Hand-over after the visit to a builder of pick-and-place robots and packaging machines.

They need an AC servo motor for one machine axis, driving a coupling or toothed-belt pulley directly. Short, fast moves are the normal duty. We expect 12,000 a year, at a works cost of 200 euros or less.

**Ratings**
- 230 V, 0.73 kW, 1.58 N m continuous, 3.61 N m peak, up to 5000 rpm.
- Their drive gives 3.4 A rms continuous and 9.9 A rms peak.
- Rotor inertia at most 0.55 kg cm².

**Shaft loads, at the middle of the shaft end**
- 350 N radial with 130 N thrust toward the motor, for 20,000 hours at 5000 rpm.
- At low speed, up to 765 N radial and 295 N thrust toward the motor.

**Fit**
- IEC 60072-1 FF100 mounting: 80 mm register, four M6 bolts on a 100 mm circle, put in from the motor's side.
- Shaft end 16 × 40 mm with a 5 mm key. Pulleys are drawn on with an M5 screw.
- Room: 145 mm behind the mounting face, 90 mm above the shaft axis, 50 mm below and to each side, without cable plugs.
- Mass at most 3 kg, because the motor often rides on an arm.

**Cables**
- Existing cables end in bayonet plugs, shell size 16: four contacts for power, nineteen for feedback.
- They leave toward the shaft on most axes and away from it on some. A fitter must be able to change this.
- The drive expects 2000 lines, an index and commutation signals at 5 V, and a contact that opens before the winding overheats.

**Surroundings**
- Indoors, 40 °C, bolted to an aluminium plate of at least 300 × 300 × 12 mm.
- IP51 with the shaft level. Some axes will want a shaft seal later.
- All metal that can be touched must be earthed.
- No holding brake.

## Design

## What the brief fixes

The shaft load sizes the front bearing, the continuous torque sizes the winding and its cooling, and the inertia limit sizes the rotor. A radial load at mid-shaft acts 36 mm ahead of the front bearing's middle, and the bearings stand 66.5 mm apart. The front bearing therefore carries 350 × 102.5 / 66.5 = 539 N and the rear one 189 N. At 765 N they carry 1,179 N and 414 N.

## A thin rotor or a thick one

I choose a permanent-magnet rotor, 37.6 mm over its band, in a 29.4 mm stack. At 1.58 N m the shear on its surface is 1.58 / (2π × 0.0188² × 0.0294) = 24 kPa, which a potted winding can sustain.

A 50 mm rotor would need a shorter stack. For equal torque, though, the inertia of core and magnets grows with the diameter squared: from 0.33 to 0.58 kg cm². That alone would exceed the 0.55 limit. The thin rotor comes to 0.53: shaft 0.11, core 0.15, magnets 0.18, the rest 0.09.

Sixteen 3 mm neodymium arcs form eight poles in two rows. Eight poles and twelve slots cog every 15°, so the rows stand 7.5° apart. One rotor sheet serves both: its locating tab sits 3.75° off a pole, and the second pack goes on turned over. A glass band holds the magnets. At 5000 rpm one row pulls 23 N round the band, or 5 MPa in its 0.3 × 14.7 mm section, where glass tape bears hundreds.

## Winding for 3.4 A

One coil on each of twelve teeth keeps the end turns to 8.1 mm beyond the stack. A distributed winding crosses its end turns and costs length and copper at both ends.

Each coil has 72 turns of 0.6 mm wire, with four coils in series a phase. That gives about 0.54 N m per A rms when hot. I put the drag at 5000 rpm at 0.12 N m: 0.04 for iron loss (0.41 kg at 50 W/kg) and 0.08 for the bearings' seals and grease.
- 1.58 N m and the drag take 3.15 A, with 3.4 A available. A 25.4 mm stack would give 0.47 × 3.4 = 1.60 N m, which is 0.10 short; 27 mm would just do, and the rest is reserve.
- 3.61 N m and the drag take 6.9 A, with 9.9 A available.
- At 5000 rpm the line voltage is 0.54 × 524 / 3 × 1.73 = 163 V, which leaves 67 V for the winding's own drop.

The wire carries 3.15 / 0.283 = 11 A/mm², too much for a winding in still air. Alumina-filled epoxy takes the heat to the housing. Copper loss is 3 × 3.15² × 1.64 = 49 W cold and about 66 W hot.

The field in the stator alternates at up to 333 Hz, so its 82 sheets are 0.35 mm M270-35A. Sheets of 0.5 mm would double the eddy loss: (0.5 / 0.35)² = 2. The rotor sees a nearly steady field and gets cheaper 0.5 mm M400-50A. On the brief's mounting plate at 40 °C I estimate the hot spot at 115 to 133 °C, still to be tested, under a thermal switch that opens at 140 °C.

PPS-GF40 insulators and 0.2 mm PPSU slot liners part copper from iron. An FR4 ring board joins the coils, so nobody splices 24 wire ends by hand.

## Bearings and shaft

A 6203 in front (9.6 kN) would last (9600 / 539)³ million turns, or 18,800 hours: too short. The 6303 (13.6 kN) gives over 50,000. It sits against a shoulder in the front flange, behind a circlip, and is the fixed end.

The rear 6202 slides against a wave spring of 45 N/mm, pressed 2.2 mm: 99 N. Its load is 0.56 × 189 + 2.0 × 99 = 304 N, so at 7.65 kN it also lasts over 50,000 hours. A greased O-ring round it stops creep.

The 42CrMo4 shaft sees its highest bending at the front bearing: 765 N × 36 mm on 17 mm diameter is 57 MPa. Tripled for the press fit and the collar's sharp corner it is 171, and even soft this steel bears about 300 in rotating bending. No clip stands ahead of the front inner ring. Its 0.011 mm interference holds about 37 MPa × 748 mm² × 0.12 = 3 kN, against 295 N of thrust.

## An extruded tube between two castings

A one-piece cast barrel needs 1.5° of draft. Over 77.6 mm that is 2.0 mm a side, to be turned away again where the stator sits. An extruded 6063 tube has no draft and brings its screw holes, flutes and outer shape from the die. At 12,000 a year and 200 euros, A380 die castings close both ends, since milling them from solid would cost machine time on every piece.

Four M4 × 90 screws clamp the three together. At 1.6 N m each pulls about 2 kN. The rear bearing's 414 N tilts the front joint with 414 × 73 mm = 30 N m; the clamp resists with 8 kN × 43.5 mm = 348 N m.

The stack is shrunk in by 0.08 mm. A rise of 80 K takes back 76 × 11.5 × 10⁻⁶ × 80 = 0.07 mm, so potting in four flutes holds the torque when hot; a lobe on the stack runs in a fifth and clocks it.

At its corners the tube is 44.5 mm in radius, 5.5 mm from each mounting bolt's axis. That clears the 10 mm head of an M6 socket screw by 0.5 mm, but not a hexagon head, which measures 11 mm over its corners. Tolerances of tube, paint and bolt circle must stay within that 0.5 mm.

## Connectors that turn round

Receptacles set straight into the rear casting would face one way only. A separate die-cast box stands on a milled pedestal with six screw holes, of which it uses three either way round. Its leads need 40 mm of slack.

Four bare studs under the box and three bare screw seats carry the earth. The receptacles are earthed through their metal flanges and screws. Thread-forming screws hold cover, box and receptacles, which saves tapping eighteen holes.

Three sleeved phase leads and the switch's two leads rise from the potting through a window in the rear wall. Thirteen thin leads go to the encoder, and the earth lead ends on bare metal in the rear casting.

## Encoder on a spring

The bought hollow-shaft encoder sits on a taper at the shaft's tail. A 0.2 mm stainless tether keeps its body from turning and lets it follow the shaft lengthwise. Slots allow 10° of trim each way.

## Seals

O-rings on both body spigots and on the cover's pilot are squeezed 20%, as are the gaskets under box and receptacles. The bearing bore runs on forward of its circlip and leaves room for a 17 × 47 × 7 lip seal.

## Assembly and service

1. Bond the stack, fit insulators and liners, wind, fit switch and board, and solder.
2. Warm the housing, drop the stator in and pot it.
3. Build the rotor and press it into the front bearing in its flange.
4. Slide the potted stator over the rotor, then the rear casting with spring and O-rings.
5. Fit the box. The contacts click into the receptacles in front of it, because the hood has no room for that.
6. Hold the rotor with direct current, keyway toward the box, set the encoder to its index, trim it, and close the cover. The key is pressed in last.

The encoder can be reached through four cover screws.

## Check against the brief

- **Voltage, power, torque, speed:** not yet shown at 5000 rpm. The winding's inductive drop must be worked out for both torques and added at right angles to the 163 V and the resistive drop. If the sum passes 230 V, the coils need fewer turns, and so more current. Temperature at rating is to be tested. The hot spot may come within 7 K of the switch; then the cooling or the switch's 140 °C must change.
- **Drive current:** peak met by calculation, 6.9 of 9.9 A. Continuous isn't shown: 3.15 A at full speed rests on estimates. The 3.4 A available leave 0.54 × 3.4 − 1.58 = 0.26 N m for a drag that I estimate at 0.12. The drag is still to be tested, and the torque per ampere is still to be tested hot.
- **Inertia:** met by calculation, 0.53 kg cm².
- **Bearing life:** met by calculation, over 50,000 hours, and over 30,000 at the rear bearing if errors in length raise the spring's force to 123 N; grease life to be tested.
- **Low-speed loads:** met: 1,179 N in front and 414 N behind, against static ratings of about 6.5 and 3.7 kN. Thrust above the spring's 100 N shifts the shaft back by the front bearing's play, which the tether absorbs.
- **Mounting and shaft end:** met: 80 mm register, 7 mm holes on 100 mm, 16 × 40 mm shaft end, 5 mm key, M5 hole; with socket-head bolts only. At the two upper bolts the pedestal leaves room only for a short key.
- **Room:** met. Length is 128.7 mm, or 134.3 mm with the connectors facing back; 78.6 mm above the axis, 44.3 mm below and to each side.
- **Mass:** met, under 2.7 kg.
- **Plugs, reversible outlet, feedback signals, over-temperature contact:** the first three are met: shell 16 with 4 and 19 ways, a box that turns round, 2000 lines, index and commutation at 5 V. The buyer must still give the cables' contact layout. That the over-temperature contact opens in time isn't shown: the switch's lag at 9.9 A must be worked out.
- **IP51:** to be tested, and only with the shaft level until the seal is fitted.
- **Shaft seal later:** met, the recess is there, 9 mm deep for a 7 mm seal. Its drag comes on top of the 0.12 N m.
- **Earthing:** paths provided; resistance to be tested.
- **Cost:** not costed, so the 200 euros aren't shown until quotes are in. Castings, extrusion, thread-forming screws and the cheaper rotor steel serve it.
- **Brake:** none, as asked, so the shaft turns freely without power. An axis that can sink under its load could then come down on someone, so the machine must hold it with a brake or counterweight of its own.
- **Fitting pulleys:** they must be drawn on by the M5 hole. A hammer blow could push the shaft back through the front inner ring.

design.py (build123d, millimetres) builds the pieces and their assembly, and ends with product, the parts list, where each made piece names the folder of its shop programs. Its other words: bodies: what moves as one, the first standing still; joins: how the copies of a body hold; joints: a tree, each at 0 in the pose drawn; flexible: thin and springy; cables: drawn only; order: each copy with the way it comes from, and how far; show: about six seconds of the product at work; stands: false if it is held, hung or bolted down; mounted: what a wall, door or bench holds; part_of: the larger machine; in_place: wound, tied or threaded where it sits; carries: the load of its use; yearly: how many are made in a year; spec: the ratings, loads, sizes and flows of such a product; drives: what moves each axis; tools: tool points with their payload. Part 1 of 2:

FILE: design.py
"""Low-inertia AC servo motor: 230 V, 0.73 kW, 1.58 N m, 5000 rpm, with encoder and bayonet receptacles."""
import math

from build123d import *


# Motor coordinates: z along the shaft, 0 at the mounting face; y toward the connectors.

# ---- Castings and screws
STOCK = 0.6  # on machined faces
DRAFT, CORE_DRAFT = 1.5, 3
TIE_CIRCLE, TIE_ANGLES, TIE_THREAD, TIE_CLEAR = 92, (30, 120, 210, 300), 4, 4.5
TIE_LENGTH, TIE_TAPPED, TIE_DRILLED, TIE_EXTRUDED = 90, 9.5, 10.8, 4.7
TAP_DRILL = {3: 2.5, 4: 3.3, 5: 4.2}
DOWEL_D, DOWEL_LENGTH, DOWEL_R, DOWEL_ANGLE, DOWEL_DEPTH = 4, 10, 46.5, 58.5, 5.5  # clocks the castings on the housing
DOWEL_TIGHT, DOWEL_FREE = 3.97, 4.3  # reamed in the housing; free in the castings, which their spigots centre
TAPPER_D, TAPPER_PILOT, TAPPER_CLEAR = 2.9, 2.4, 3.3  # thread-forming screws
LEAD_IN, SEAL_LEAD_IN = 0.5, 1.2
UPRIGHT, BACKWARD = (Align.CENTER, Align.CENTER, Align.MIN), Rot(0, 180, 0)

# ---- Front flange: IEC 60072-1 FF100, pilot 80 j6
FLANGE, FLANGE_T, FLANGE_CORNER, FLANGE_CHAMFER_D = 88.6, 9.9, 8, 116
BOLT_CIRCLE, BOLT_HOLE = 100, 7
PILOT_D, PILOT_H = 80, 2.8
POCKET_IN, POCKET_OUT, POCKET_ANGLE, POCKET_FLOOR = 26.3, 36, 33, -6.5
WEB_Z = 1.4
EJECTOR_R, EJECTOR_ANGLE, EJECTOR_BOSS, EJECTOR_D, EJECTOR_Z = 33, 32, 7.4, 5.6, 2.3
NOTCH_R, NOTCH_DEPTH, NOTCH_MOUTH, NOTCH_BLENDS = 4.2, 5.5, 13, (3, 1)
HUB_D, HUB_END, HUB_GRIP, HUB_HOLE = 54, -25.5, 7.5, 41
FLANGE_CORES = [(32.4, 36, 54, 5.6, 9.5), (41.6, 39, 108, 2.6, 4.5)]  # radius, from, to, width, depth
SPIGOT_SEAT, SPIGOT_D, SPIGOT_IN, SPIGOT_H = 79, 78.96, 73, 6
BODY_RING_BORE, BODY_GROOVE, BODY_RING_Z = 76, 76.6, 3.6  # an O-ring on each spigot, squeezed 20%

# ---- Bearings: bore, outside, width, ball, number of balls
FRONT_BEARING, FRONT_BEARING_Z = (17, 47, 14, 8.7, 7), -9  # 6303-2RS, the fixed end
REAR_BEARING, REAR_BEARING_Z = (15, 35, 11, 6, 8), -77  # 6202-2RS, slides against the wave spring
SEAL_T, SEAL_DEPTH, SEAT_PLAY = 1, 0.9, 0.02
FRONT_HOUSING_D, REAR_HOUSING_D = FRONT_BEARING[1] + SEAT_PLAY, REAR_BEARING[1] + SEAT_PLAY  # H7
# A greased O-ring keeps the sliding outer ring from creeping round; squeezed 13%, it drags with about 20 N
CREEP_BORE, CREEP_CORD, CREEP_GROOVE, CREEP_GROOVE_W = 34.65, 1.78, 38.1, 2.5
BORE_CLIP_GROOVE, BORE_CLIP_T, BORE_CLIP_W = 49.5, 1.75, 1.85  # DIN 472
SHAFT_CLIP_GROOVE, SHAFT_CLIP_T, SHAFT_CLIP_W = 14.3, 1, 1.1  # DIN 471
# Three wave washers crest to crest, 45 N/mm: 100 N at 960 MPa, and 77 to 123 N over 0.5 of error in the lengths.
# Solid 0.8 further on, they stop a knock on the shaft within the tether's travel
SPRING_D, SPRING_BORE, SPRING_T, SPRING_WAVES, SPRING_WASHERS = 34.4, 28.4, 0.4, 4, 3
SPRING_FREE, SPRING_ROOM, SPRING_BITE = 4.2, 2, 0.15
FRONT_SHOULDER = FRONT_BEARING_Z - FRONT_BEARING[2]
REAR_BEARING_MIDDLE, REAR_BEARING_END = REAR_BEARING_Z - REAR_BEARING[2] / 2, REAR_BEARING_Z - REAR_BEARING[2]

# ---- Housing
BODY, BODY_LAND, BODY_ROUND, HOUSING_L = 87, 56, 89, 77.6
CHANNEL_FROM, CHANNEL_ROOT, CHANNEL_TO, CHANNEL_DEPTH, CHANNEL_LIP = 9.7, 15.3, 18.5, 2.7, 1.5
EXTRUDED_BORE, ENTRY_BORE, SEAT_DEPTH, RELIEF_D, RELIEF_W = 74.6, 77, 6.5, 76.6, 1.1
FLUTES, FLUTE_R, FLUTE_D, ANCHOR_D, ANCHOR_Z = 4, 36.4, 3, 78.2, -62  # key the potted stator when heat eases its fit
LOBE_ANGLE, LOBE_D, LOBE_FLUTE_D = 135, 3.1, 3.4  # a lobe on the stack runs in one deeper flute and clocks it
REAR_Z = -FLANGE_T - HOUSING_L

# ---- Rear casting, from its joint face
REAR_L, REAR_PLATE, REAR_BOSS_D, REAR_BOSS_END, REAR_BOSS_ANGLES = 33.5, 3.5, 7.2, -8, (30, 150, 240, 300)
PEDESTAL_FRONT, PEDESTAL_MIDDLE = -1, -17
WELL_W, WELL_L, WELL_CORNER, WELL_FLOOR, WELL_INSET, WELL_DRAFT = 57, 17, 3, 18, 0.8, 2  # wire way up to the box
WELL_POST_X, WELL_POST_Z = -19.3, -13.3  # one corner stays filled, so that the tie screw's hole there is blind
WALL_FRONT, WALL_BACK, WALL_HOLE, ROOM_D, ENCODER_SEAT_D = -2, -5.5, 26, 70, 66
FLEX_D, FLEX_ROOM = 46, 0.8  # recess that lets the tether give toward the wall
REAR_HUB_D, REAR_HUB_H = 41.5, 11
SPRING_FLOOR = REAR_BEARING_END - SPRING_ROOM - REAR_Z
WINDOW_R, WINDOW_W, WINDOW_ANGLE = 27.8, 10.6, 44  # for the motor leads
PAD_CORES = [(39.5, -34, -17, 4, 18), (39.5, 17, 22, 4, 18), (39.3, -76, -68, 3.6, 16)]  # as the flange's, under the cover
PLATE_CORES = [(41.4, -35, -12, 2.2, 9), (41.4, 12, 26, 2.2, 9),  # in the joint face, outside the seal
               (41.6, -76, -67, 2.6, 10.5), (41.6, 44, 72, 2.6, 7.5)]
RIB_ANGLES, RIB_H = (30, 230, 270, 310), 4.5
EARTH_R, EARTH_ANGLE, EARTH_THREAD, TETHER_THREAD = 27.5, 143, 4, 3  # the lug stays clear of the tether's whole swing
COVER_SEAT, COVER_SEAT_DEPTH = 72, 6
COVER_SCREWS = [(side * x, y) for x, y in ((29.3, 31.5), (38.7, -23)) for side in (1, -1)]
COVER_SCREW_DEPTH = 8.2  # cored
COVER_Z = REAR_Z - REAR_L

# ---- Rear cover
COVER_T, COVER_DEPTH, DOME_D = 2, 7.7, 69
COVER_PILOT, COVER_PILOT_H = 71.9, 5.5
ORING_BORE, ORING_CORD, ORING_GROOVE, ORING_GROOVE_W, ORING_Z = 69, 1.5, 69.6, 2.15, 3

# ---- Connector box, from the middle of its foot, z up, front toward -y
BOX_W, BOX_L, BOX_H, BOX_FOOT, BOX_BLOCK, BOX_CORNER = 67.8, 31, 32.9, 2.5, 11.5, 2.5
BOX_WALL, BOX_FRONT_WALL, HOOD_W, HOOD_H = 2.5, 6.5, 42, 19
BOX_SCREW_X, BOX_SCREW_Y, BOX_SCREW_SEAT = 29.7, 12, 31.8
BOND_CUT, BOND_SPOT_D = 0.3, 6  # stud ends and screw seats are machined and stay bare: they earth the box
BOX_SEATS = [height - BOND_CUT for height in (BOX_FOOT, BOX_FOOT, BOX_SCREW_SEAT)]
BOX_GASKET_T, BOX_STOP_H, BOX_STOP_D, BOX_STOP_HOLE, BOX_STOP_OFF = 1.5, 1.2, 3.4, 3.8, 5.5  # studs stop the squeeze at 20%
BOX_Y, BOX_Z = BODY / 2 + BOX_STOP_H, REAR_Z + PEDESTAL_MIDDLE
# Six pilot holes, so that the box also fits turned round: four cored at the corners, two drilled beside the gate
PEDESTAL_ROWS = [PEDESTAL_MIDDLE + side * BOX_SCREW_Y for side in (1, -1)]
CORNER_PILOT_DEPTH, MIDDLE_PILOT_DEPTH, SLIDE_END = 7, 5.8, 68

# ---- Receptacles: bayonet shell size 16 (MIL-DTL-26482 pattern), from the back of the flange
SHELL_X, SHELL_UP, SHELL_HOLE = 17.7, 17.4, 22
SHELL_FLANGE, SHELL_FLANGE_T, SHELL_CORNER, SHELL_SCREWS, SHELL_SCREW_DEPTH = 30.6, 2.3, 3.2, 24.6, 6
SHELL_D, SHELL_BORE, SHELL_MOUTH, SHELL_TAIL_D, SHELL_TAIL, SHELL_FLOOR = 25.4, 22.4, 13.5, 21, 9, 5
SHELL_SCREW_SEAT, SHELL_KEYS = 1.2, ((90, 3.2), (195, 1.8), (237, 1.8), (305, 1.8), (355, 1.8))  # angle, width
SHELL_GASKET_T, SHELL_STOP_H, SHELL_STOP_D, SHELL_GASKET_NOTCH = 1, 0.8, 5.6, 9.2  # collars stop the squeeze at 20%
INSERT_D, SLEEVE_BORE, POWER_FACE, SIGNAL_FACE = 18.8, 21.2, 12.3, 11.3
PIN_TIP, PIN_TAIL = 13, -10
POWER_PIN_D, SIGNAL_PIN_D = 3, 1.5
POWER_PINS = {"A": (5.2, 45), "B": (5.2, -45), "C": (5.2, -135), "D": (5.2, 135)}  # radius, angle
SIGNAL_PLACES = {**{name: (7.2, 90 - 30 * k) for k, name in enumerate("ABCDEFGHJKLM")},
                 **{name: (3.6, 105 - 60 * k) for k, name in enumerate("NPRSTU")}, "V": (0, 0)}
SIGNAL_PINS = "ABCDEFGHKLRSTUV"

# ---- Stator: 12 slots, one coil a tooth, four coils in series a phase, in star
SLOTS, STACK, STATOR_COUNT, STATOR_SHEET_T, STACK_Z = 12, 29.4, 82, 0.35, -36
STATOR_SEAT, STATOR_D, STATOR_BORE = 76, 76.08, 38.6  # shrunk in
TOOTH_W, TOOTH_TIP, TOOTH_ROOT, SLOT_MOUTH, FIRST_TOOTH = 5.6, 20.7, 33.6, 2.4, 105
PEG_R, PEG_HOLE, PEG_D, PEG_L = 35.3, 2, 1.8, 2.5
LINER_T, LINER_PLAY, LINER_BEND, LINER_LIP, LINER_OVER = 0.2, 0.03, 0.3, 1.7, 1.1  # the lips leave 2.0 of the mouth open
INSULATOR_D, INSULATOR_T, INSULATOR_WALL, CHEEK_H = 74, 2.6, 1.2, 8.5
LEDGE_H, FOOT_TAPER = 1.2, 12  # the saddles' feet lead in between the liners, and their ledges stop them
POST_D, POST_H, POSTS, STAKE_D, STAKE_H = 3.2, 11, 3, 3, 0.8
TERMINAL_D, TERMINAL_L, TERMINAL_DEPTH, TERMINAL_BOSS, TERMINAL_ALONG, TERMINAL_FIT = 1, 8.5, 3.5, 2.75, 35.1, 0.01
WIRE_D, ENAMEL, END_STEP, END_BEND, END_TIP = 0.6, 0.05, 0.7, 0.8, 0.5  # round enamelled wire; the first and last turns stand a little apart
WIRE_PITCH = WIRE_D + ENAMEL
LAYERS = (18, 17, 13, 13, 5, 5)  # steps in each layer: 72 turns, 0.54 N m per A rms when hot; 1.6 between two coils for a needle of 1.4
COIL_OUT = TOOTH_ROOT - 0.57  # radius of the first turn
WRAP_R, WRAP_H = (TERMINAL_D + WIRE_PITCH) / 2, CHEEK_H + WIRE_PITCH / 2
POTTING_FRONT, POTTING_REAR, HUB_ROOM_D, HUB_ROOM_H = 9.3, 14.2, 43.6, 4.1  # beyond the stack; behind, it covers the board and clears the bearing hub
SADDLE_R = TOOTH_W / 2 + LINER_PLAY + LINER_T
STACK_END = STACK_Z - STACK
TEETH = [FIRST_TOOTH + k * 360 / SLOTS for k in range(SLOTS)]

# ---- Connection board and thermal switch
BOARD_D, BOARD_HOLE, BOARD_T, COIL_PAD_HOLE, LEAD_PAD_HOLE = 75, 45, 1.6, 1.3, 1.4
BOARD_Z = STACK_END - POST_H
# The phases of the first three teeth, and the angles of their leads: U, V, W turns the shaft clockwise, seen from its end (IEC 60034-8)
LEAD_R, PHASES = 25.5, {"V": 90, "U": 103, "W": 116}
SWITCH_SIZE, SWITCH_R, SWITCH_ANGLE, CAP_WALL, CAP_SKIRT = (5, 10, 2.4), 25.6, 45, 0.5, 1
SWITCH_Z = STACK_END - LEDGE_H - SADDLE_R - 4 * WIRE_PITCH
SWITCH_LEADS, SWITCH_PITCH, BOARD_NOTCH_D = (22.6, 11), 1.6, 8  # where its leads rise, along and across the tooth, in an open notch of the board
PHASE_D, THERMAL_D, EARTH_D, SIGNAL_D = 2.2, 1.2, 1.8, 0.8  # over their sleeves
LUG_L, LUG_T, LUG_BARREL, LUG_ANGLE, EARTH_WASHER_T = 10, 0.8, 3.4, 58, 0.5

# ---- Rotor: 8 poles, 0.5 running clearance
POLES, CORE_D, CORE_BORE, MAGNET_T, MAGNET_ANGLE, GLUE, BAND_T = 8, 31, 20, 3, 39, 0.03, 0.3
NIB_W, NIB_H, NIB_CORNER, CORE_HOLE_D, CORE_HOLE_R = 1.3, 0.8, 0.3, 2.5, 12.7
ROWS, SKEW = 2, 7.5  # two rows of magnets, half a cogging pitch apart
ROTOR_COUNT, ROTOR_SHEET_T = 58, 0.5
ROW_L, ROW_SHEETS = STACK / ROWS, ROTOR_COUNT // ROWS
TAB_W, TAB_H, TAB_GROOVE_W, TAB_GROOVE_DEPTH = 2.95, 1, 3, 1.2  # a tab in the bore, half the skew off a pole; the second pack goes on turned over
BALANCE_D, BALANCE_T = 36, 2
MAGNET_D = CORE_D + 2 * MAGNET_T

# ---- Shaft: IEC 60072-1 end 16 x 40, keyway for DIN 6885 key 5 x 5, M5 end hole
SHAFT_D, SHAFT_END, SHAFT_STEP = 16, 40, 3.5
KEY, KEY_L, KEY_CORNER, KEYWAY_W, KEYWAY_DEPTH, KEYWAY_L, KEY_ANGLE = 5, 25, 0.3, 4.98, 3, 31, 262
END_THREAD, END_TAPPED, END_DRILLED, END_CENTRE = 5, 12.5, 16, 6.4
BEARING_FIT, CORE_FIT, SLIP = 0.011, 0.04, 0.06  # m5 under the bearings
COLLAR_D = 23
COLLAR_END, CORE_SEAT_END, TAB_GROOVE_END = STACK_Z + BALANCE_T, STACK_END - BALANCE_T - 1, STACK_Z + 0.2
TAPER_D, TAPER, TAPER_L = 9, 1 / 10, 14
TAIL_THREAD, TAIL_TAPPED, TAIL_DRILLED, TAIL_CENTRE = 4, 9, 12, 4.8

# ---- Encoder and tether, from the tether's feet
ENCODER_Z = REAR_Z + WALL_BACK
ENCODER_D, ENCODER_H, ENCODER_NECK, ENCODER_DECK, ENCODER_HUB_D, ENCODER_HUB_L, ENCODER_HUB_HOLE = 45, 32.5, 5.3, 13, 12, 23.5, 4.3
ENCODER_SCREWS, ENCODER_DISC_Z, ENCODER_BOARD_Z, ENCODER_PLUG_Z, ENCODER_PLUG_R = 30, 21.5, 24.5, 28, 26
ENCODER_WAYS, ENCODER_PITCH, ENCODER_PLUG = "KLUHTGVAFBECD", 1.25, (17.5, 7, 3.2)
TETHER_T, TETHER_BEND, TETHER_CIRCLE, TETHER_SPAN, TETHER_ARM = 0.2, 1.2, 55, 63, 16
TETHER_STEP, TETHER_PLATE, TETHER_HOLE, TETHER_SWING, TETHER_SLOT = 15, 37, 19, 20, 3.4
TAIL_END = ENCODER_Z - TAPER_L


def polar(radius, angle):
    return radius * math.cos(math.radians(angle)), radius * math.sin(math.radians(angle))


def lean(depth, angle=DRAFT):
    return depth * math.tan(math.radians(angle))


TIE_PLACES = [polar(TIE_CIRCLE / 2, angle) for angle in TIE_ANGLES]
BOLT_PLACES = [polar(BOLT_CIRCLE / 2, angle) for angle in range(45, 360, 90)]
DOWEL_PLACE = polar(DOWEL_R, DOWEL_ANGLE)
TETHER_PLACES = [(side * TETHER_CIRCLE / 2, 0) for side in (1, -1)]
EARTH_PLACE = polar(EARTH_R, EARTH_ANGLE)
LOBE_PLACE = polar(EXTRUDED_BORE / 2, LOBE_ANGLE)


def outline(corners, plane=Plane.XY):
    """A closed sketch through corners (x, y) or (x, y, radius)."""
    with BuildSketch(plane) as sketch:
        with BuildLine():
            Polyline([corner[:2] for corner in corners], close=True)
        make_face()
        for x, y, radius in (corner for corner in corners if len(corner) == 3):
            fillet(sketch.vertices().sort_by_distance((x, y, 0))[0], radius)
    return sketch.sketch


def half_section(corners):
    """A sketch of corners (radius, z), to revolve about z."""
    return outline(corners, Plane.XZ)


def both_sides(corners):
    """The corners of a right half, followed by those of the left."""
    return corners + [(-x, *rest) for x, *rest in reversed(corners)]


def drilled(d, depth, thread=0, tapped=0):
    """The room of a drilled hole from z = 0 down, with its point and its thread."""
    mouth = [(thread / 2, 0), (thread / 2, -tapped), (d / 2, -tapped)] if thread else [(d / 2, 0)]
    with BuildPart() as hole:
        revolve(half_section([(0, 0), *mouth, (d / 2, -depth), (0, -depth - 0.3 * d)]), Axis.Z)
    return hole.part


def ring_groove(floor, z):
    """The section of an O-ring's groove in a spigot, to revolve about z."""
    with BuildSketch(Plane.XZ) as groove:
        with Locations((floor / 2, z)):
            Rectangle(3, ORING_GROOVE_W, align=(Align.MIN, Align.CENTER))
    return groove.sketch


def arc_core(radius, start, end, width, depth):
    """The room of a curved, drafted blade of the die, from z = 0 to depth."""
    with BuildPart() as core:
        with BuildSketch():
            SlotArc(CenterArc((0, 0), radius, start, end - start, mode=Mode.PRIVATE), width)
        extrude(amount=abs(depth), dir=(0, 0, depth), taper=CORE_DRAFT if abs(depth) < 10 else 2)
    return core.part


# ================================================================ Front flange
def flange_pocket(z):
    inset = lean(PILOT_H - z, CORE_DRAFT)
    with BuildSketch(Plane.XY.offset(z)) as pocket:
        Circle(POCKET_OUT - inset)
        Circle(POCKET_IN + inset, mode=Mode.SUBTRACT)
        with Locations((0, 2 * inset)):
            Polygon((0, 0), polar(FLANGE, 90 - POCKET_ANGLE), polar(FLANGE, 90 + POCKET_ANGLE), align=None, mode=Mode.INTERSECT)
        for angle in (90 - EJECTOR_ANGLE, 90 + EJECTOR_ANGLE):
            with PolarLocations(EJECTOR_R, 1, angle):
                Circle(EJECTOR_BOSS / 2 + inset, mode=Mode.SUBTRACT)
        fillet(pocket.vertices(), 1.2 - inset)
    return pocket.sketch


def flange_notch():
    """Round the tie screw, open to the edge, with one square and one slanted flank."""
    x, y = TIE_PLACES[0]
    edge, run = FLANGE / 2 + 3, 3
    with BuildSketch(Plane.XY.offset(-NOTCH_DEPTH)) as notch:
        with BuildLine():
            seat = CenterArc((x, y), NOTCH_R - 0.3, 90, 128)
            Polyline(seat @ 1, (edge, NOTCH_MOUTH - run), (edge, (seat @ 0).Y), seat @ 0)
        make_face()
    return notch.sketch


def flange_casting():
    back, top, bore = -FLANGE_T - STOCK, PILOT_H + STOCK, FRONT_BEARING[1] / 2
    spigot_end = -FLANGE_T - SPIGOT_H
    with BuildPart() as casting:
        with BuildSketch(Plane.XY.offset(back)):
            RectangleRounded(FLANGE, FLANGE, FLANGE_CORNER)
        extrude(amount=STOCK - back, taper=DRAFT)
        # Pilot, dished webs and hub in front; hub and spigot behind
        revolve(half_section([
            (0, top), (POCKET_IN - 0.6, top), (POCKET_IN - 0.3, WEB_Z), (POCKET_IN + 1, WEB_Z), (POCKET_OUT + 1.5, top),
            (PILOT_D / 2 + STOCK - 0.1, top), (PILOT_D / 2 + STOCK + 0.1, 0), (SPIGOT_D / 2 + STOCK + 0.1, back),
            (SPIGOT_D / 2 + STOCK - 0.1, spigot_end), (SPIGOT_IN / 2 + 0.3, spigot_end), (SPIGOT_IN / 2, back),
            (HUB_D / 2 + 0.8, back), (HUB_D / 2 + 0.3, HUB_END), (0, HUB_END)]), Axis.Z)
        with BuildSketch():
            for side in (1, -1):
                with PolarLocations(EJECTOR_R, 4, side * EJECTOR_ANGLE):
                    Circle(EJECTOR_BOSS / 2 - 0.1)
        extrude(amount=top, taper=CORE_DRAFT)
        with BuildSketch(Plane.XY.offset(EJECTOR_Z)):
            for side in (1, -1):
                with PolarLocations(EJECTOR_R, 4, side * EJECTOR_ANGLE):
                    Circle(EJECTOR_D / 2)
        extrude(amount=2, taper=-5, mode=Mode.SUBTRACT)
        with BuildPart(mode=Mode.PRIVATE) as pocket:
            loft([flange_pocket(POCKET_FLOOR), flange_pocket(top + 0.5)], ruled=True)
            fillet(pocket.faces().sort_by(Axis.Z)[0].edges(), 0.6)
        notch = extrude(flange_notch(), amount=NOTCH_DEPTH + 2 * STOCK, taper=-CORE_DRAFT, mode=Mode.PRIVATE)
        with PolarLocations(0, 4):
            add(pocket.part, mode=Mode.SUBTRACT)
            add(notch, mode=Mode.SUBTRACT)
        for flank, radius in zip((NOTCH_MOUTH, TIE_PLACES[0][1] + NOTCH_R), NOTCH_BLENDS):
            mouths = PolarLocations(0, 4) * Vertex(FLANGE / 2, flank, -NOTCH_DEPTH / 2)
            fillet([casting.edges().sort_by_distance(mouth)[0] for mouth in mouths], radius)
        # Webs, rim and corners are cored from behind
        with Locations((0, 0, back)), PolarLocations(0, 4):
            for core in FLANGE_CORES:
                add(arc_core(*core), mode=Mode.SUBTRACT)
            with Locations(DOWEL_PLACE):
                Cone(DOWEL_D / 2 - 0.2, DOWEL_D / 2 - 0.6, DOWEL_DEPTH, align=UPRIGHT, mode=Mode.SUBTRACT)
        revolve(half_section([(0, top), (bore - 0.3, top), (bore - 1, FRONT_SHOULDER + STOCK, 0.8), (HUB_HOLE / 2 - 0.4, FRONT_SHOULDER + STOCK),
                              (HUB_HOLE / 2 - 0.7, HUB_END), (0, HUB_END)]), Axis.Z, mode=Mode.SUBTRACT)
        with BuildSketch(Plane.XY.offset(back)):
            with Locations(BOLT_PLACES):
                Circle(BOLT_HOLE / 2 - 0.8)
        extrude(amount=top - back, taper=-CORE_DRAFT, mode=Mode.SUBTRACT)
    return casting.part


# Turned contours (radius, z)
FLANGE_FRONT = [(PILOT_D / 2 - LEAD_IN, PILOT_H), (PILOT_D / 2, PILOT_H - LEAD_IN), (PILOT_D / 2, 0),
                (FLANGE_CHAMFER_D / 2, 0), (FLANGE_CHAMFER_D / 2 + 3, -3)]
FLANGE_BORE = [(FRONT_HOUSING_D / 2 + LEAD_IN, PILOT_H), (FRONT_HOUSING_D / 2, PILOT_H - 1), (FRONT_HOUSING_D / 2, FRONT_SHOULDER),
               (HUB_HOLE / 2, FRONT_SHOULDER), (HUB_HOLE / 2, HUB_END - 1)]
FLANGE_HUB = [(HUB_D / 2 - LEAD_IN, HUB_END), (HUB_D / 2, HUB_END + LEAD_IN), (HUB_D / 2, HUB_END + HUB_GRIP), (HUB_D / 2 + 1.5, HUB_END + HUB_GRIP + 1.5)]
FLANGE_BACK = [(SPIGOT_D / 2 - LEAD_IN, -FLANGE_T - SPIGOT_H), (SPIGOT_D / 2, -FLANGE_T - SPIGOT_H + LEAD_IN), (SPIGOT_D / 2, -FLANGE_T), (63, -FLANGE_T)]


def turned_off(contour, way):
    """What the lathe takes off outside a contour that starts at the free end; way: +1 if that end looks along z."""
    (r0, z0), (r1, _) = contour[0], contour[-1]
    return half_section([(r0, z0 + 2 * way), *contour, (r1, z0 + 2 * way)])


def bored_out(contour):
    return half_section([(0, contour[0][1]), *contour, (0, contour[-1][1])])


def make_front_flange():
    with BuildPart() as flange:
        add(flange_casting())
        split(bisect_by=Plane.XY.offset(PILOT_H), keep=Keep.BOTTOM)
        for cut in (turned_off(FLANGE_FRONT, 1), turned_off(FLANGE_HUB, -1), turned_off(FLANGE_BACK, -1), bored_out(FLANGE_BORE)):
            revolve(cut, Axis.Z, mode=Mode.SUBTRACT)
        revolve(ring_groove(BODY_GROOVE, -FLANGE_T - BODY_RING_Z), Axis.Z, mode=Mode.SUBTRACT)
        with Locations((0, 0, FRONT_BEARING_Z + BORE_CLIP_W / 2)):
            Cylinder(BORE_CLIP_GROOVE / 2, BORE_CLIP_W, mode=Mode.SUBTRACT)
        with Locations(BOLT_PLACES):
            Hole(BOLT_HOLE / 2)
        with Locations(TIE_PLACES):
            Hole(TIE_CLEAR / 2)
        with Locations(Pos(*DOWEL_PLACE, -FLANGE_T) * Rot(180, 0, 0)):
            add(drilled(DOWEL_FREE, DOWEL_DEPTH), mode=Mode.SUBTRACT)
    return flange.part


# ================================================================ Housing
def housing_section():
    """Flat top and bottom, two channels a side, and hollow corners that let a key reach the mounting bolts."""
    half = BODY / 2
    with BuildSketch() as section:
        RectangleRounded(BODY, BODY_LAND, 2)
        RectangleRounded(BODY_LAND, BODY, 2)
        with BuildSketch():
            Circle(BODY_ROUND / 2)
            Rectangle(BODY - 10, BODY - 10, mode=Mode.INTERSECT)
        fillet([v for v in section.vertices() if abs(math.hypot(v.X, v.Y) - BODY_ROUND / 2) < 0.01], 4)
        for sx, sy in ((1, 1), (1, -1), (-1, 1), (-1, -1)):
            add(outline([(sx * half, sy * CHANNEL_FROM), (sx * half, sy * CHANNEL_TO), (sx * (half - CHANNEL_DEPTH), sy * CHANNEL_ROOT, 1)]), mode=Mode.SUBTRACT)
        fillet([v for v in section.vertices() if abs(v.X) > half - 0.01 and abs(v.Y) < CHANNEL_TO + 0.01], CHANNEL_LIP)
    return section.sketch


def housing_hollow():
    with BuildSketch() as hollow:
        Circle(EXTRUDED_BORE / 2)
        with PolarLocations(FLUTE_R, FLUTES):
            Circle(FLUTE_D / 2)
        with Locations(LOBE_PLACE):
            Circle(LOBE_FLUTE_D / 2)
    return hollow.sketch


STATOR_STOP = STACK_Z + FLANGE_T
HOUSING_FRONT = [(SPIGOT_SEAT / 2 + LEAD_IN, 0), (SPIGOT_SEAT / 2, -SEAL_LEAD_IN), (SPIGOT_SEAT / 2, -SEAT_DEPTH), (EXTRUDED_BORE / 2 - 0.3, -SEAT_DEPTH - 2.5)]
HOUSING_REAR = [(SPIGOT_SEAT / 2 + LEAD_IN, -HOUSING_L), (SPIGOT_SEAT / 2, SEAL_LEAD_IN - HOUSING_L), (SPIGOT_SEAT / 2, SEAT_DEPTH - HOUSING_L),
                (ENTRY_BORE / 2, SEAT_DEPTH + 1 - HOUSING_L), (ENTRY_BORE / 2, STATOR_STOP - STACK - 3),
                (STATOR_SEAT / 2, STATOR_STOP - STACK - 1), (STATOR_SEAT / 2, STATOR_STOP), (EXTRUDED_BORE / 2 - 0.3, STATOR_STOP)]


def make_housing():
    with BuildPart() as housing:
        with BuildSketch():
            add(housing_section())
            add(housing_hollow(), mode=Mode.SUBTRACT)
            with Locations(TIE_PLACES):
                Circle(TIE_EXTRUDED / 2, mode=Mode.SUBTRACT)
        extrude(amount=HOUSING_L, dir=(0, 0, -1))
        for contour in (HOUSING_FRONT, HOUSING_REAR):
            revolve(bored_out(contour), Axis.Z, mode=Mode.SUBTRACT)
        for diameter, z in ((RELIEF_D, STATOR_STOP), (ANCHOR_D, ANCHOR_Z)):
            with Locations((0, 0, z - RELIEF_W / 2)):
                Cylinder(diameter / 2, RELIEF_W, mode=Mode.SUBTRACT)
        with Locations(Pos(*DOWEL_PLACE), Pos(*DOWEL_PLACE, -HOUSING_L) * Rot(180, 0, 0)):
            add(drilled(DOWEL_TIGHT, DOWEL_DEPTH), mode=Mode.SUBTRACT)
    return housing.part


# ================================================================ Rear casting
def rear_outline(depth, top, plane):
    """Pedestal, side pads, slanted lower corners and bottom pad, so deep behind the joint plate."""
    one, three = lean(depth, 1), lean(depth, 3)
    side, wall = BODY / 2 - 0.3 - three, BOX_W / 2 - one
    return outline(both_sides([
        (20.3 - one, 0.3 - BODY / 2 + three, 1.5), (20.8 - one, -39 + 2.5 * one, 1.5), (31 - one / 2, -27.7 + 1.5 * one, 2), (side, -27.4 + 1.5 * one, 2.5),
        (side, 19.6 - one, 1.2 + depth / 12), (wall, 21.5 - one, 3), (wall, top)]), plane)


def rear_scallop(depth, sx, sy):
    """A channel of the housing runs on into the side pad, and out where the pad's draft meets its root."""
    root = BODY / 2 - 1.6 - lean(depth, 0.6)
    return outline([(sx * root, sy * CHANNEL_ROOT, 2), (sx * (root + 2.4), sy * (CHANNEL_ROOT - 6)), (sx * (root + 2.4), sy * (CHANNEL_ROOT + 5))],
                   Plane.XY.offset(-REAR_PLATE - depth))


def wire_well(height):
    x, y, corner = WELL_W / 2 - WELL_INSET, WELL_L / 2 - WELL_INSET, WELL_CORNER - WELL_INSET
    post_x, post_y = WELL_POST_X + WELL_INSET, PEDESTAL_MIDDLE - WELL_POST_Z + WELL_INSET
    floor = Plane((0, WELL_FLOOR, PEDESTAL_MIDDLE), x_dir=(1, 0, 0), z_dir=(0, 1, 0))
    with BuildPart() as well:
        extrude(outline([(x, -y, corner), (x, y, corner), (-x, y, corner), (-x, post_y, corner), (post_x, post_y, corner), (post_x, -y, 1)], floor),
                amount=height, taper=-WELL_DRAFT)
    return well.part


def corner_pilots():
    """The four pins of the wire well's slide."""
    length = SLIDE_END - BODY / 2 + CORNER_PILOT_DEPTH
    with BuildPart() as pins:
        with Locations([Pos(side * BOX_SCREW_X, SLIDE_END - length, z) * Rot(-90, 0, 0) for side in (1, -1) for z in PEDESTAL_ROWS]):
            Cone(TAPPER_PILOT / 2 - 0.05, TAPPER_PILOT / 2 - 0.05 + lean(length), length, align=UPRIGHT)
    return pins.part


def rear_casting():
    length, end, top, bore = REAR_L + STOCK - REAR_PLATE, -REAR_L - STOCK, BODY / 2 + 0.8, REAR_BEARING[1] / 2
    floor = WALL_BACK - STOCK
    with BuildPart() as casting:
        extrude(Pos(0, 0, -REAR_PLATE) * housing_section(), amount=REAR_PLATE + STOCK, dir=(0, 0, 1))
        draft(casting.faces().filter_by(Axis.Z, reverse=True), Plane.XY.offset(-REAR_PLATE), DRAFT)
        loft([rear_outline(depth, top - lean(depth, 1), Plane.XY.offset(-REAR_PLATE - depth)) for depth in (0, length)], ruled=True)
        for sx, sy in ((1, 1), (1, -1), (-1, 1), (-1, -1)):
            loft([rear_scallop(depth, sx, sy) for depth in (0, length + 1)], ruled=True, mode=Mode.SUBTRACT)
        # The pedestal's rounded front
        nose = outline(both_sides([(BOX_W / 2, -REAR_PLATE), (BOX_W / 2 - 0.2, PEDESTAL_FRONT, 2.3)]), Plane.XZ.offset(-top))
        extrude(nose, amount=top - BODY_LAND / 2 + 2, dir=(0, -1, 0))
        with BuildPart(mode=Mode.PRIVATE) as boss:
            with BuildSketch(Plane.XY.offset(-REAR_PLATE)), Locations((TIE_CIRCLE / 2 - 3, 0)):
                SlotCenterToCenter(6, REAR_BOSS_D)
            extrude(amount=REAR_BOSS_END + REAR_PLATE, taper=CORE_DRAFT)
            fillet(boss.faces().sort_by(Axis.Z)[0].edges(), 1)
        for angle in REAR_BOSS_ANGLES:
            add(boss.part, rotation=(0, 0, angle))
        # Spigot, wall and bearing hub
        with Locations((0, 0, STOCK)):
            Cone(SPIGOT_D / 2 + STOCK + 0.1, SPIGOT_D / 2 + STOCK - 0.1, SPIGOT_H - STOCK, align=UPRIGHT)
        with Locations((0, 0, WALL_FRONT)):
            Cylinder(REAR_HUB_D / 2 + 2, REAR_HUB_H - WALL_FRONT, align=UPRIGHT)
        revolve(half_section([(REAR_HUB_D / 2, REAR_HUB_H), (REAR_HUB_D / 2 + 0.6, WALL_FRONT, 1), (SPIGOT_IN / 2, WALL_FRONT, 1.5),
                              (SPIGOT_IN / 2 + 1, REAR_HUB_H)]), Axis.Z, mode=Mode.SUBTRACT)
        with BuildSketch(Plane.XY.offset(WALL_FRONT)):
            for angle in RIB_ANGLES:
                with PolarLocations(28.5, 1, angle):
                    Rectangle(17, 3)
            with Locations(*TETHER_PLACES, EARTH_PLACE):
                Circle(4.5)
        extrude(amount=RIB_H, taper=5)
        revolve(half_section([(0, REAR_HUB_H), (bore - 0.3, REAR_HUB_H), (bore - 0.9, SPRING_FLOOR + STOCK, 0.8), (WALL_HOLE / 2 - 0.4, SPRING_FLOOR + STOCK),
                              (WALL_HOLE / 2 - 0.8, floor), (ROOM_D / 2, floor, 1), (COVER_SEAT / 2 - 0.5, end), (0, end)]), Axis.Z, mode=Mode.SUBTRACT)
        with BuildSketch(Plane.XY.offset(floor)):
            SlotArc(CenterArc((0, 0), WINDOW_R, 90 - WINDOW_ANGLE / 2, WINDOW_ANGLE, mode=Mode.PRIVATE), WINDOW_W)
        extrude(amount=WALL_FRONT - floor + 1, taper=-4.5, mode=Mode.SUBTRACT)
        add([wire_well(30), corner_pilots()], mode=Mode.SUBTRACT)
        # The pads are cored from both ends; the spigot stays whole
        for cores, z, way in ((PAD_CORES, end, 1), (PLATE_CORES, STOCK, -1)):
            with Locations((0, 0, z)):
                for radius, first, last, width, depth in cores:
                    add([arc_core(radius, *span, width, way * depth) for span in ((first, last), (180 - last, 180 - first))], mode=Mode.SUBTRACT)
        with Locations(Pos(*TIE_PLACES[1], STOCK) * BACKWARD):
            Cone(1.5, 1, TIE_TAPPED, align=UPRIGHT, mode=Mode.SUBTRACT)
        with Locations((0, 0, end)), Locations(COVER_SCREWS):
            Cone(TAPPER_PILOT / 2 + 0.15, TAPPER_PILOT / 2 - 0.05, COVER_SCREW_DEPTH + STOCK, align=UPRIGHT, mode=Mode.SUBTRACT)
    return casting.part


REAR_JOINT = [(SPIGOT_D / 2 - LEAD_IN, SPIGOT_H), (SPIGOT_D / 2, SPIGOT_H - LEAD_IN), (SPIGOT_D / 2, 0), (58, 0)]
REAR_BORE = [(REAR_HOUSING_D / 2 + LEAD_IN, REAR_HUB_H), (REAR_HOUSING_D / 2, REAR_HUB_H - LEAD_IN), (REAR_HOUSING_D / 2, SPRING_FLOOR),
             (WALL_HOLE / 2, SPRING_FLOOR), (WALL_HOLE / 2, WALL_BACK - 1.5)]
REAR_MOUTH = [(COVER_SEAT / 2 + LEAD_IN, -REAR_L), (COVER_SEAT / 2, SEAL_LEAD_IN - REAR_L), (COVER_SEAT / 2, COVER_SEAT_DEPTH - REAR_L),
              (COVER_SEAT / 2 - 1.2, COVER_SEAT_DEPTH + 1.2 - REAR_L)]


def make_rear_casting():
    with BuildPart() as rear:
        add(rear_casting())
        split(bisect_by=Plane.XY.offset(-REAR_L), keep=Keep.TOP)
        with Locations((0, BODY / 2, 0)):
            Box(BODY, 5, 2 * BODY, align=(Align.CENTER, Align.MIN, Align.CENTER), mode=Mode.SUBTRACT)
        for cut in (turned_off(REAR_JOINT, 1), bored_out(REAR_BORE), bored_out(REAR_MOUTH)):
            revolve(cut, Axis.Z, mode=Mode.SUBTRACT)
        revolve(ring_groove(BODY_GROOVE, BODY_RING_Z), Axis.Z, mode=Mode.SUBTRACT)
        with Locations((0, 0, REAR_BEARING_MIDDLE - REAR_Z)):
            Cylinder(CREEP_GROOVE / 2, CREEP_GROOVE_W, mode=Mode.SUBTRACT)
        with Locations((0, 0, WALL_BACK - 1)):
            Cylinder(ENCODER_SEAT_D / 2, 2, mode=Mode.SUBTRACT)
            Cylinder(FLEX_D / 2, 1 + FLEX_ROOM, align=UPRIGHT, mode=Mode.SUBTRACT)
        with Locations(TIE_PLACES):
            add(drilled(TAP_DRILL[TIE_THREAD], TIE_DRILLED, TIE_THREAD, TIE_TAPPED), mode=Mode.SUBTRACT)
        with Locations(DOWEL_PLACE):
            add(drilled(DOWEL_FREE, DOWEL_DEPTH), mode=Mode.SUBTRACT)
        with Locations(TETHER_PLACES):
            Hole(TETHER_THREAD / 2, 10)
        with Locations(EARTH_PLACE):
            Hole(EARTH_THREAD / 2, 10)
        with Locations([Pos(0, BODY / 2, z) * Rot(-90, 0, 0) for z in PEDESTAL_ROWS]):
            add(drilled(TAPPER_PILOT, MIDDLE_PILOT_DEPTH), mode=Mode.SUBTRACT)
    return rear.part


# ================================================================ Rear cover
def cover_casting():
    inside = DOME_D / 2 - COVER_T
    with BuildPart() as casting:
        extrude(rear_outline(REAR_L - REAR_PLATE, BODY / 2 - 0.3, Plane.XY.offset(-COVER_T)), amount=COVER_T + STOCK, dir=(0, 0, 1))
        fillet(casting.edges().filter_by(Axis.Z).group_by(Axis.Y)[-1], 2)
        draft(casting.faces().filter_by(Axis.Z, reverse=True), Plane.XY.offset(STOCK), -CORE_DRAFT)
        revolve(half_section([(0, -COVER_DEPTH), (DOME_D / 2 - 0.5, -COVER_DEPTH, 3), (DOME_D / 2, -COVER_T, 0.8), (COVER_PILOT / 2 + 0.8, -COVER_T),
                              (COVER_PILOT / 2 + 0.45, COVER_PILOT_H), (0, COVER_PILOT_H)]), Axis.Z)
        revolve(half_section([(0, COVER_T - COVER_DEPTH), (inside - 0.4, COVER_T - COVER_DEPTH, 1.5), (inside + 0.2, COVER_PILOT_H), (0, COVER_PILOT_H)]),
                Axis.Z, mode=Mode.SUBTRACT)
        with BuildSketch(Plane.XY.offset(-COVER_T)):
            with Locations(COVER_SCREWS):
                Circle(TAPPER_CLEAR / 2 + 0.2)
        extrude(amount=COVER_T + STOCK, taper=6, mode=Mode.SUBTRACT)
    return casting.part


COVER_FACE = [(COVER_PILOT / 2 - LEAD_IN, COVER_PILOT_H), (COVER_PILOT / 2, COVER_PILOT_H - LEAD_IN), (COVER_PILOT / 2, 0), (57, 0)]


def make_rear_cover():
    with BuildPart() as cover:
        add(cover_casting())
        revolve(turned_off(COVER_FACE, 1), Axis.Z, mode=Mode.SUBTRACT)
        revolve(ring_groove(ORING_GROOVE, ORING_Z), Axis.Z, mode=Mode.SUBTRACT)
    return cover.part


# ================================================================ Connector box and gaskets
BOX_FACE = Plane((0, -BOX_L / 2, SHELL_UP), x_dir=(1, 0, 0), z_dir=(0, -1, 0))
BOX_SCREWS = [(-BOX_SCREW_X, BOX_SCREW_Y), (BOX_SCREW_X, BOX_SCREW_Y), (0, -BOX_SCREW_Y)]
BOX_STOPS = [(side * x, y) for x, y in ((BOX_SCREW_X - BOX_STOP_OFF, BOX_SCREW_Y), (BOX_STOP_OFF, -BOX_SCREW_Y)) for side in (1, -1)]
SHELL_PLACES = [(-SHELL_X, 0), (SHELL_X, 0)]
SHELL_CORNERS = [(sx * SHELL_SCREWS / 2, sy * SHELL_SCREWS / 2) for sx in (1, -1) for sy in (1, -1)]


def hood(wall, front, taper, radius):
    """Full width behind the receptacles, then narrowing past the foot screws under a sloping roof."""
    knee, back = BOX_BLOCK - BOX_L / 2 - wall / 3, BOX_L / 2 - 0.5 - wall
    with BuildPart() as shape:
        extrude(outline(both_sides([(BOX_W / 2 - wall, front), (BOX_W / 2 - wall, knee), (HOOD_W / 2 - wall / 2, back)])), amount=BOX_H - wall, taper=taper)
        roof = Plane((0, BOX_L / 2, HOOD_H), x_dir=(1, 0, 0), z_dir=(0, 1, 1))
        split(bisect_by=roof.offset(-wall), keep=Keep.BOTTOM)
        fillet([edge for edge in shape.edges() if edge.center().Z > 1], radius)
    return shape.part


def shell_bores():
    with BuildPart() as bores:
        with BuildSketch(BOX_FACE), Locations(SHELL_PLACES):
            Circle(SHELL_HOLE / 2 + 0.3)
        extrude(amount=-BOX_FRONT_WALL - 1.5, taper=3.5)
    return bores.part


def box_casting():
    front = -BOX_L / 2
    with BuildPart() as casting:
        add(hood(0, front - 6, 1, 3.2))
        extrude(outline(both_sides([(BOX_W / 2, front - 1), (BOX_W / 2, BOX_L / 2, BOX_CORNER)])), amount=BOX_FOOT, taper=1)
        split(bisect_by=BOX_FACE, keep=Keep.BOTTOM)
        add(hood(BOX_WALL, front + BOX_FRONT_WALL, 1.7, 1.5), mode=Mode.SUBTRACT)
        # Seat of the long screw, between the receptacles
        with BuildSketch(Plane.XY.offset(BOX_SCREW_SEAT)):
            with Locations((0, -BOX_SCREW_Y - 3)):
                SlotCenterToCenter(6, 6.4, rotation=90)
        extrude(amount=3, taper=-8, mode=Mode.SUBTRACT)
        add(shell_bores(), mode=Mode.SUBTRACT)
        with Locations((0, 0, -BOX_STOP_H - BOND_CUT)), Locations(BOX_STOPS):
            Cone(BOX_STOP_D / 2 - 0.1, BOX_STOP_D / 2, BOX_STOP_H + BOND_CUT, align=UPRIGHT)
        with Locations(BOX_FACE), Locations(SHELL_PLACES), Locations(SHELL_CORNERS):
            Cone(SHELL_STOP_D / 2, SHELL_STOP_D / 2 - 0.1, SHELL_STOP_H, align=UPRIGHT)
    return casting.part


def make_connector_box():
    with BuildPart() as box:
        add(box_casting())
        split(bisect_by=Plane.XY.offset(-BOX_STOP_H), keep=Keep.TOP)
        with Locations([(x, y, seat) for (x, y), seat in zip(BOX_SCREWS, BOX_SEATS)]):
            Cylinder(BOND_SPOT_D / 2, 2, align=UPRIGHT, mode=Mode.SUBTRACT)
        with Locations(BOX_SCREWS):
            Hole(TAPPER_CLEAR / 2)
        with Locations(BOX_FACE.offset(SHELL_STOP_H)), Locations(SHELL_PLACES), Locations(SHELL_CORNERS):
            add(drilled(TAPPER_PILOT, SHELL_SCREW_DEPTH), mode=Mode.SUBTRACT)
    return box.part


def make_box_gasket():
    with BuildPart() as gasket:
        with BuildSketch():
            RectangleRounded(BOX_W, BOX_L, BOX_CORNER)
            RectangleRounded(WELL_W, WELL_L, WELL_CORNER, mode=Mode.SUBTRACT)
            with Locations(BOX_SCREWS):
                Circle(TAPPER_CLEAR / 2, mode=Mode.SUBTRACT)
            with Locations(BOX_STOPS):
                Circle(BOX_STOP_HOLE / 2, mode=Mode.SUBTRACT)
        extrude(amount=BOX_GASKET_T)
    return gasket.part


def receptacle_gasket_corners():
    """Notched round the four collars, so that the screws stand outside the seal."""
    edge, notch = SHELL_FLANGE / 2, SHELL_GASKET_NOTCH
    return both_sides([(notch, -edge, 0.5), (notch, -notch, 3), (edge, -notch, 0.5), (edge, notch, 0.5), (notch, notch, 3), (notch, edge, 0.5)])


def make_receptacle_gasket():
    with BuildPart() as gasket:
        extrude(outline(receptacle_gasket_corners()), amount=SHELL_GASKET_T, dir=(0, 0, 1))
        Hole(SHELL_HOLE / 2)
    return gasket.part


# ================================================================ Receptacles (bought)
def keyed_sleeve(height):
    """The insert's outside: a wide key and four narrow ones."""
    with BuildPart() as sleeve:
        with BuildSketch():
            Circle(SHELL_BORE / 2)
            for angle, width in SHELL_KEYS:
                with PolarLocations(SHELL_BORE / 2 - 0.3, 1, angle):
                    Rectangle(2, width)
        extrude(amount=height)
    return sleeve.part


def make_shell_flange():
    """Metal, and fast to the barrel; its screws sit on bare seats and earth both to the box."""
    with BuildPart() as flange:
        with BuildSketch():
            RectangleRounded(SHELL_FLANGE, SHELL_FLANGE, SHELL_CORNER)
        extrude(amount=SHELL_FLANGE_T)
        fillet(flange.edges().group_by(Axis.Z)[-1], 0.4)
        with Locations(SHELL_CORNERS):
            Hole(TAPPER_CLEAR / 2)
            with Locations((0, 0, SHELL_SCREW_SEAT)):
                Cylinder(SHELL_CORNER + 0.1, SHELL_FLANGE_T, align=UPRIGHT, mode=Mode.SUBTRACT)
        add(keyed_sleeve(SHELL_MOUTH), mode=Mode.SUBTRACT)
    return flange.part


def receptacle_body():
    with BuildPart() as body:
        add(keyed_sleeve(PIN_TIP))
        with Locations((0, 0, SHELL_FLOOR)):
            Cylinder(SLEEVE_BORE / 2, SHELL_MOUTH, align=UPRIGHT, mode=Mode.SUBTRACT)
        revolve(half_section([(0, 0), (0, -SHELL_TAIL), (SHELL_TAIL_D / 2 - 1, -SHELL_TAIL), (SHELL_TAIL_D / 2, 1 - SHELL_TAIL), (SHELL_TAIL_D / 2, 0)]), Axis.Z)
    return body.part

def make_barrel():
    """Three bayonet studs outside, keyways inside."""
    r, foot = SHELL_D / 2, SHELL_FLANGE_T
    with BuildPart() as barrel:
        revolve(half_section([(SHELL_BORE / 2, foot), (r + 1.1, foot), (r + 1.1, foot + 1.4, 0.5), (r, foot + 1.4, 0.5), (r, SHELL_MOUTH, 0.4),
                              (SHELL_BORE / 2, SHELL_MOUTH, 0.2)]), Axis.Z)
        add(keyed_sleeve(SHELL_MOUTH + 1), mode=Mode.SUBTRACT)
        with Locations((0, 0, SHELL_MOUTH - 2.2)), PolarLocations(r + 0.8, 3, 30):
            Cylinder(0.8, 2.4, rotation=(0, 90, 0))
    return barrel.part


def make_power_receptacle():
    pins = [polar(*place) for place in POWER_PINS.values()]
    with BuildPart() as receptacle:
        add(receptacle_body())
        with BuildSketch(Plane.XY.offset(SHELL_FLOOR)):
            Circle(INSERT_D / 2)
            with Locations(pins):
                Circle(3.3, mode=Mode.SUBTRACT)
            with PolarLocations(7.5, 4):
                Circle(1.15, mode=Mode.SUBTRACT)
        extrude(amount=POWER_FACE - SHELL_FLOOR)
        with Locations(pins):
            Hole(POWER_PIN_D / 2)
    return receptacle.part


def make_feedback_receptacle():
    with BuildPart() as receptacle:
        add(receptacle_body())
        Cylinder(INSERT_D / 2, SIGNAL_FACE, align=UPRIGHT)
        with Locations([polar(*place) for place in SIGNAL_PLACES.values()]):
            Hole(SIGNAL_PIN_D / 2)
    return receptacle.part


def make_pin(d):
    with BuildPart() as pin:
        revolve(half_section([(0, PIN_TAIL), (d / 2, PIN_TAIL), (d / 2, PIN_TIP, d / 3), (0, PIN_TIP)]), Axis.Z)
    return pin.part


# ================================================================ Shaft and rotor
FRONT_SEAT, CORE_SEAT, REAR_SEAT = FRONT_BEARING[0] + BEARING_FIT, CORE_BORE + CORE_FIT, REAR_BEARING[0] + BEARING_FIT
SEAL_LAND, CORE_LEAD, TAIL_ROOT = FRONT_BEARING[0] - SLIP, CORE_BORE - 0.4, ENCODER_Z + 2
SHAFT_FRONT = [(SHAFT_D / 2 - 0.6, SHAFT_END), (SHAFT_D / 2, SHAFT_END - 0.6), (SHAFT_D / 2, SHAFT_STEP), (SEAL_LAND / 2, SHAFT_STEP - 1),
               (SEAL_LAND / 2, FRONT_BEARING_Z + 1), (FRONT_SEAT / 2, FRONT_BEARING_Z + 0.5), (FRONT_SEAT / 2, FRONT_SHOULDER),
               (COLLAR_D / 2 - 0.3, FRONT_SHOULDER), (COLLAR_D / 2, FRONT_SHOULDER - 0.3)]
SHAFT_REAR = [((TAPER_D - TAPER * TAPER_L) / 2 - 0.3, TAIL_END), ((TAPER_D - TAPER * (TAPER_L - 0.3)) / 2, TAIL_END + 0.3), ((TAPER_D + TAPER * 2) / 2, TAIL_ROOT),
              (REAR_SEAT / 2 - LEAD_IN, TAIL_ROOT), (REAR_SEAT / 2, TAIL_ROOT + LEAD_IN), (REAR_SEAT / 2, REAR_BEARING_Z),
              (CORE_LEAD / 2 - 0.3, REAR_BEARING_Z), (CORE_LEAD / 2, REAR_BEARING_Z + 0.3), (CORE_LEAD / 2, CORE_SEAT_END - 1),
              (CORE_SEAT / 2, CORE_SEAT_END), (CORE_SEAT / 2, COLLAR_END), (COLLAR_D / 2, COLLAR_END)]


def make_shaft():
    with BuildPart() as shaft:
        revolve(half_section([(0, SHAFT_END), *SHAFT_FRONT, *reversed(SHAFT_REAR), (0, TAIL_END)]), Axis.Z)
        with BuildSketch(Plane.XZ):
            with Locations((SHAFT_CLIP_GROOVE / 2, REAR_BEARING_END)):
                Rectangle(2, SHAFT_CLIP_W, align=(Align.MIN, Align.MAX))
        revolve(axis=Axis.Z, mode=Mode.SUBTRACT)
        with BuildSketch(Plane.YZ.offset(SHAFT_D / 2 - KEYWAY_DEPTH)):
            with Locations((0, SHAFT_END)):
                SlotOverall(2 * KEYWAY_L, KEYWAY_W, rotation=90)
        extrude(amount=KEY, mode=Mode.SUBTRACT)
        # The groove for the rotor's tabs lies in line with the keyway
        with BuildSketch(Plane.YZ.offset(CORE_BORE / 2 - TAB_GROOVE_DEPTH)):
            SlotCenterPoint((0, REAR_BEARING_Z), (0, TAB_GROOVE_END), TAB_GROOVE_W)
        extrude(amount=KEY, mode=Mode.SUBTRACT)
        with Locations((0, 0, SHAFT_END)):
            add(drilled(TAP_DRILL[END_THREAD], END_DRILLED, END_THREAD, END_TAPPED), mode=Mode.SUBTRACT)
            Cone(0, END_CENTRE / 2, lean(END_CENTRE / 2, 60), align=(Align.CENTER, Align.CENTER, Align.MAX), mode=Mode.SUBTRACT)
        with Locations(Pos(0, 0, TAIL_END) * Rot(180, 0, 0)):
            add(drilled(TAP_DRILL[TAIL_THREAD], TAIL_DRILLED, TAIL_THREAD, TAIL_TAPPED), mode=Mode.SUBTRACT)
            Cone(0, TAIL_CENTRE / 2, lean(TAIL_CENTRE / 2, 60), align=(Align.CENTER, Align.CENTER, Align.MAX), mode=Mode.SUBTRACT)
    return shaft.part


def make_key():
    with BuildPart() as key:
        with BuildSketch():
            RectangleRounded(KEY, KEY, KEY_CORNER)
        extrude(amount=KEY_L)
    return key.part


def rotor_bore():
    with BuildSketch() as bore:
        Circle(CORE_BORE / 2)
        with Locations((CORE_BORE / 2, 0)):
            RectangleRounded(2 * TAB_H, TAB_W, NIB_CORNER, mode=Mode.SUBTRACT)
    return bore.sketch


def make_rotor_lamination():
    """Nibs space the magnets; a hole under each pole lowers the inertia."""
    with BuildPart() as lamination:
        with BuildSketch():
            Circle(CORE_D / 2)
            with PolarLocations(CORE_D / 2, POLES, SKEW / 2 + 180 / POLES):
                RectangleRounded(2 * NIB_H, NIB_W, NIB_CORNER)
            add(rotor_bore(), mode=Mode.SUBTRACT)
            with PolarLocations(CORE_HOLE_R, POLES, SKEW / 2):
                Circle(CORE_HOLE_D / 2, mode=Mode.SUBTRACT)
        extrude(amount=ROTOR_SHEET_T)
    return lamination.part


def make_ring(outside, bore, length):
    with BuildPart() as ring:
        Cylinder(outside / 2, length, align=UPRIGHT)
        Hole(bore / 2)
    return ring.part


def make_balance_plate():
    return make_ring(BALANCE_D, CORE_BORE, BALANCE_T)


def make_magnet():
    with BuildPart() as magnet:
        revolve(half_section([(CORE_D / 2 + GLUE, GLUE), (MAGNET_D / 2, GLUE), (MAGNET_D / 2, ROW_L - GLUE), (CORE_D / 2 + GLUE, ROW_L - GLUE)]), Axis.Z, MAGNET_ANGLE)
    return magnet.part


# ================================================================ Stator
def beside_tooth(along, across):
    """A point of the slot on the y axis, measured along and across the tooth to its right."""
    return tuple(Vector(along, across).rotate(Axis.Z, 90 - 180 / SLOTS))[:2]


def slot_corners():
    """One slot between two parallel teeth."""
    slant = math.cos(math.pi / SLOTS)
    tip = beside_tooth(TOOTH_TIP, lean(TOOTH_TIP, 180 / SLOTS) - SLOT_MOUTH / 2 / slant)
    return [(0, TOOTH_ROOT / slant, 0.5), *both_sides([(*beside_tooth(TOOTH_ROOT, TOOTH_W / 2), 0.4), (*beside_tooth(TOOTH_TIP, TOOTH_W / 2), 0.4),
                                                       (*tip, 0.3), (SLOT_MOUTH / 2, STATOR_BORE / 2 - 1.5, 0.3)])]


def stator_rim():
    with BuildSketch() as rim:
        Circle(STATOR_D / 2)
        with Locations(LOBE_PLACE):
            Circle(LOBE_D / 2)
        offset(amount=0.3)
        offset(amount=-0.3)  # rounds the lobe's roots
    return rim.sketch


def make_stator_lamination():
    with BuildPart() as lamination:
        with BuildSketch():
            add(stator_rim())
            Circle(STATOR_BORE / 2, mode=Mode.SUBTRACT)
            slot = outline(slot_corners())
            with PolarLocations(0, SLOTS):
                add(slot, mode=Mode.SUBTRACT)
            with PolarLocations(PEG_R, POSTS, FIRST_TOOTH):
                Circle(PEG_HOLE / 2, mode=Mode.SUBTRACT)
        extrude(amount=STATOR_SHEET_T)
    return lamination.part


def liner_corners(inset):
    """The right half of a liner's face that lies so far inside the slot, from its back to its lip."""
    side = TOOTH_W / 2 + inset
    return [(0, (TOOTH_ROOT - inset) / math.cos(math.pi / SLOTS)), beside_tooth(TOOTH_ROOT - inset, side),
            beside_tooth(TOOTH_TIP + inset, side), beside_tooth(TOOTH_TIP + inset, TOOTH_W / 2 + LINER_LIP)]


def make_slot_liner():
    outer, inner = liner_corners(LINER_PLAY), liner_corners(LINER_PLAY + LINER_T)
    half = [*((*p, LINER_BEND + LINER_T) for p in outer[:3]), outer[3], inner[3], *((*p, LINER_BEND) for p in inner[2::-1])]
    with BuildPart() as liner:
        extrude(outline(half + both_sides(half)[len(half) + 1:-1]), amount=STACK + 2 * LINER_OVER, dir=(0, 0, 1))
    return liner.part
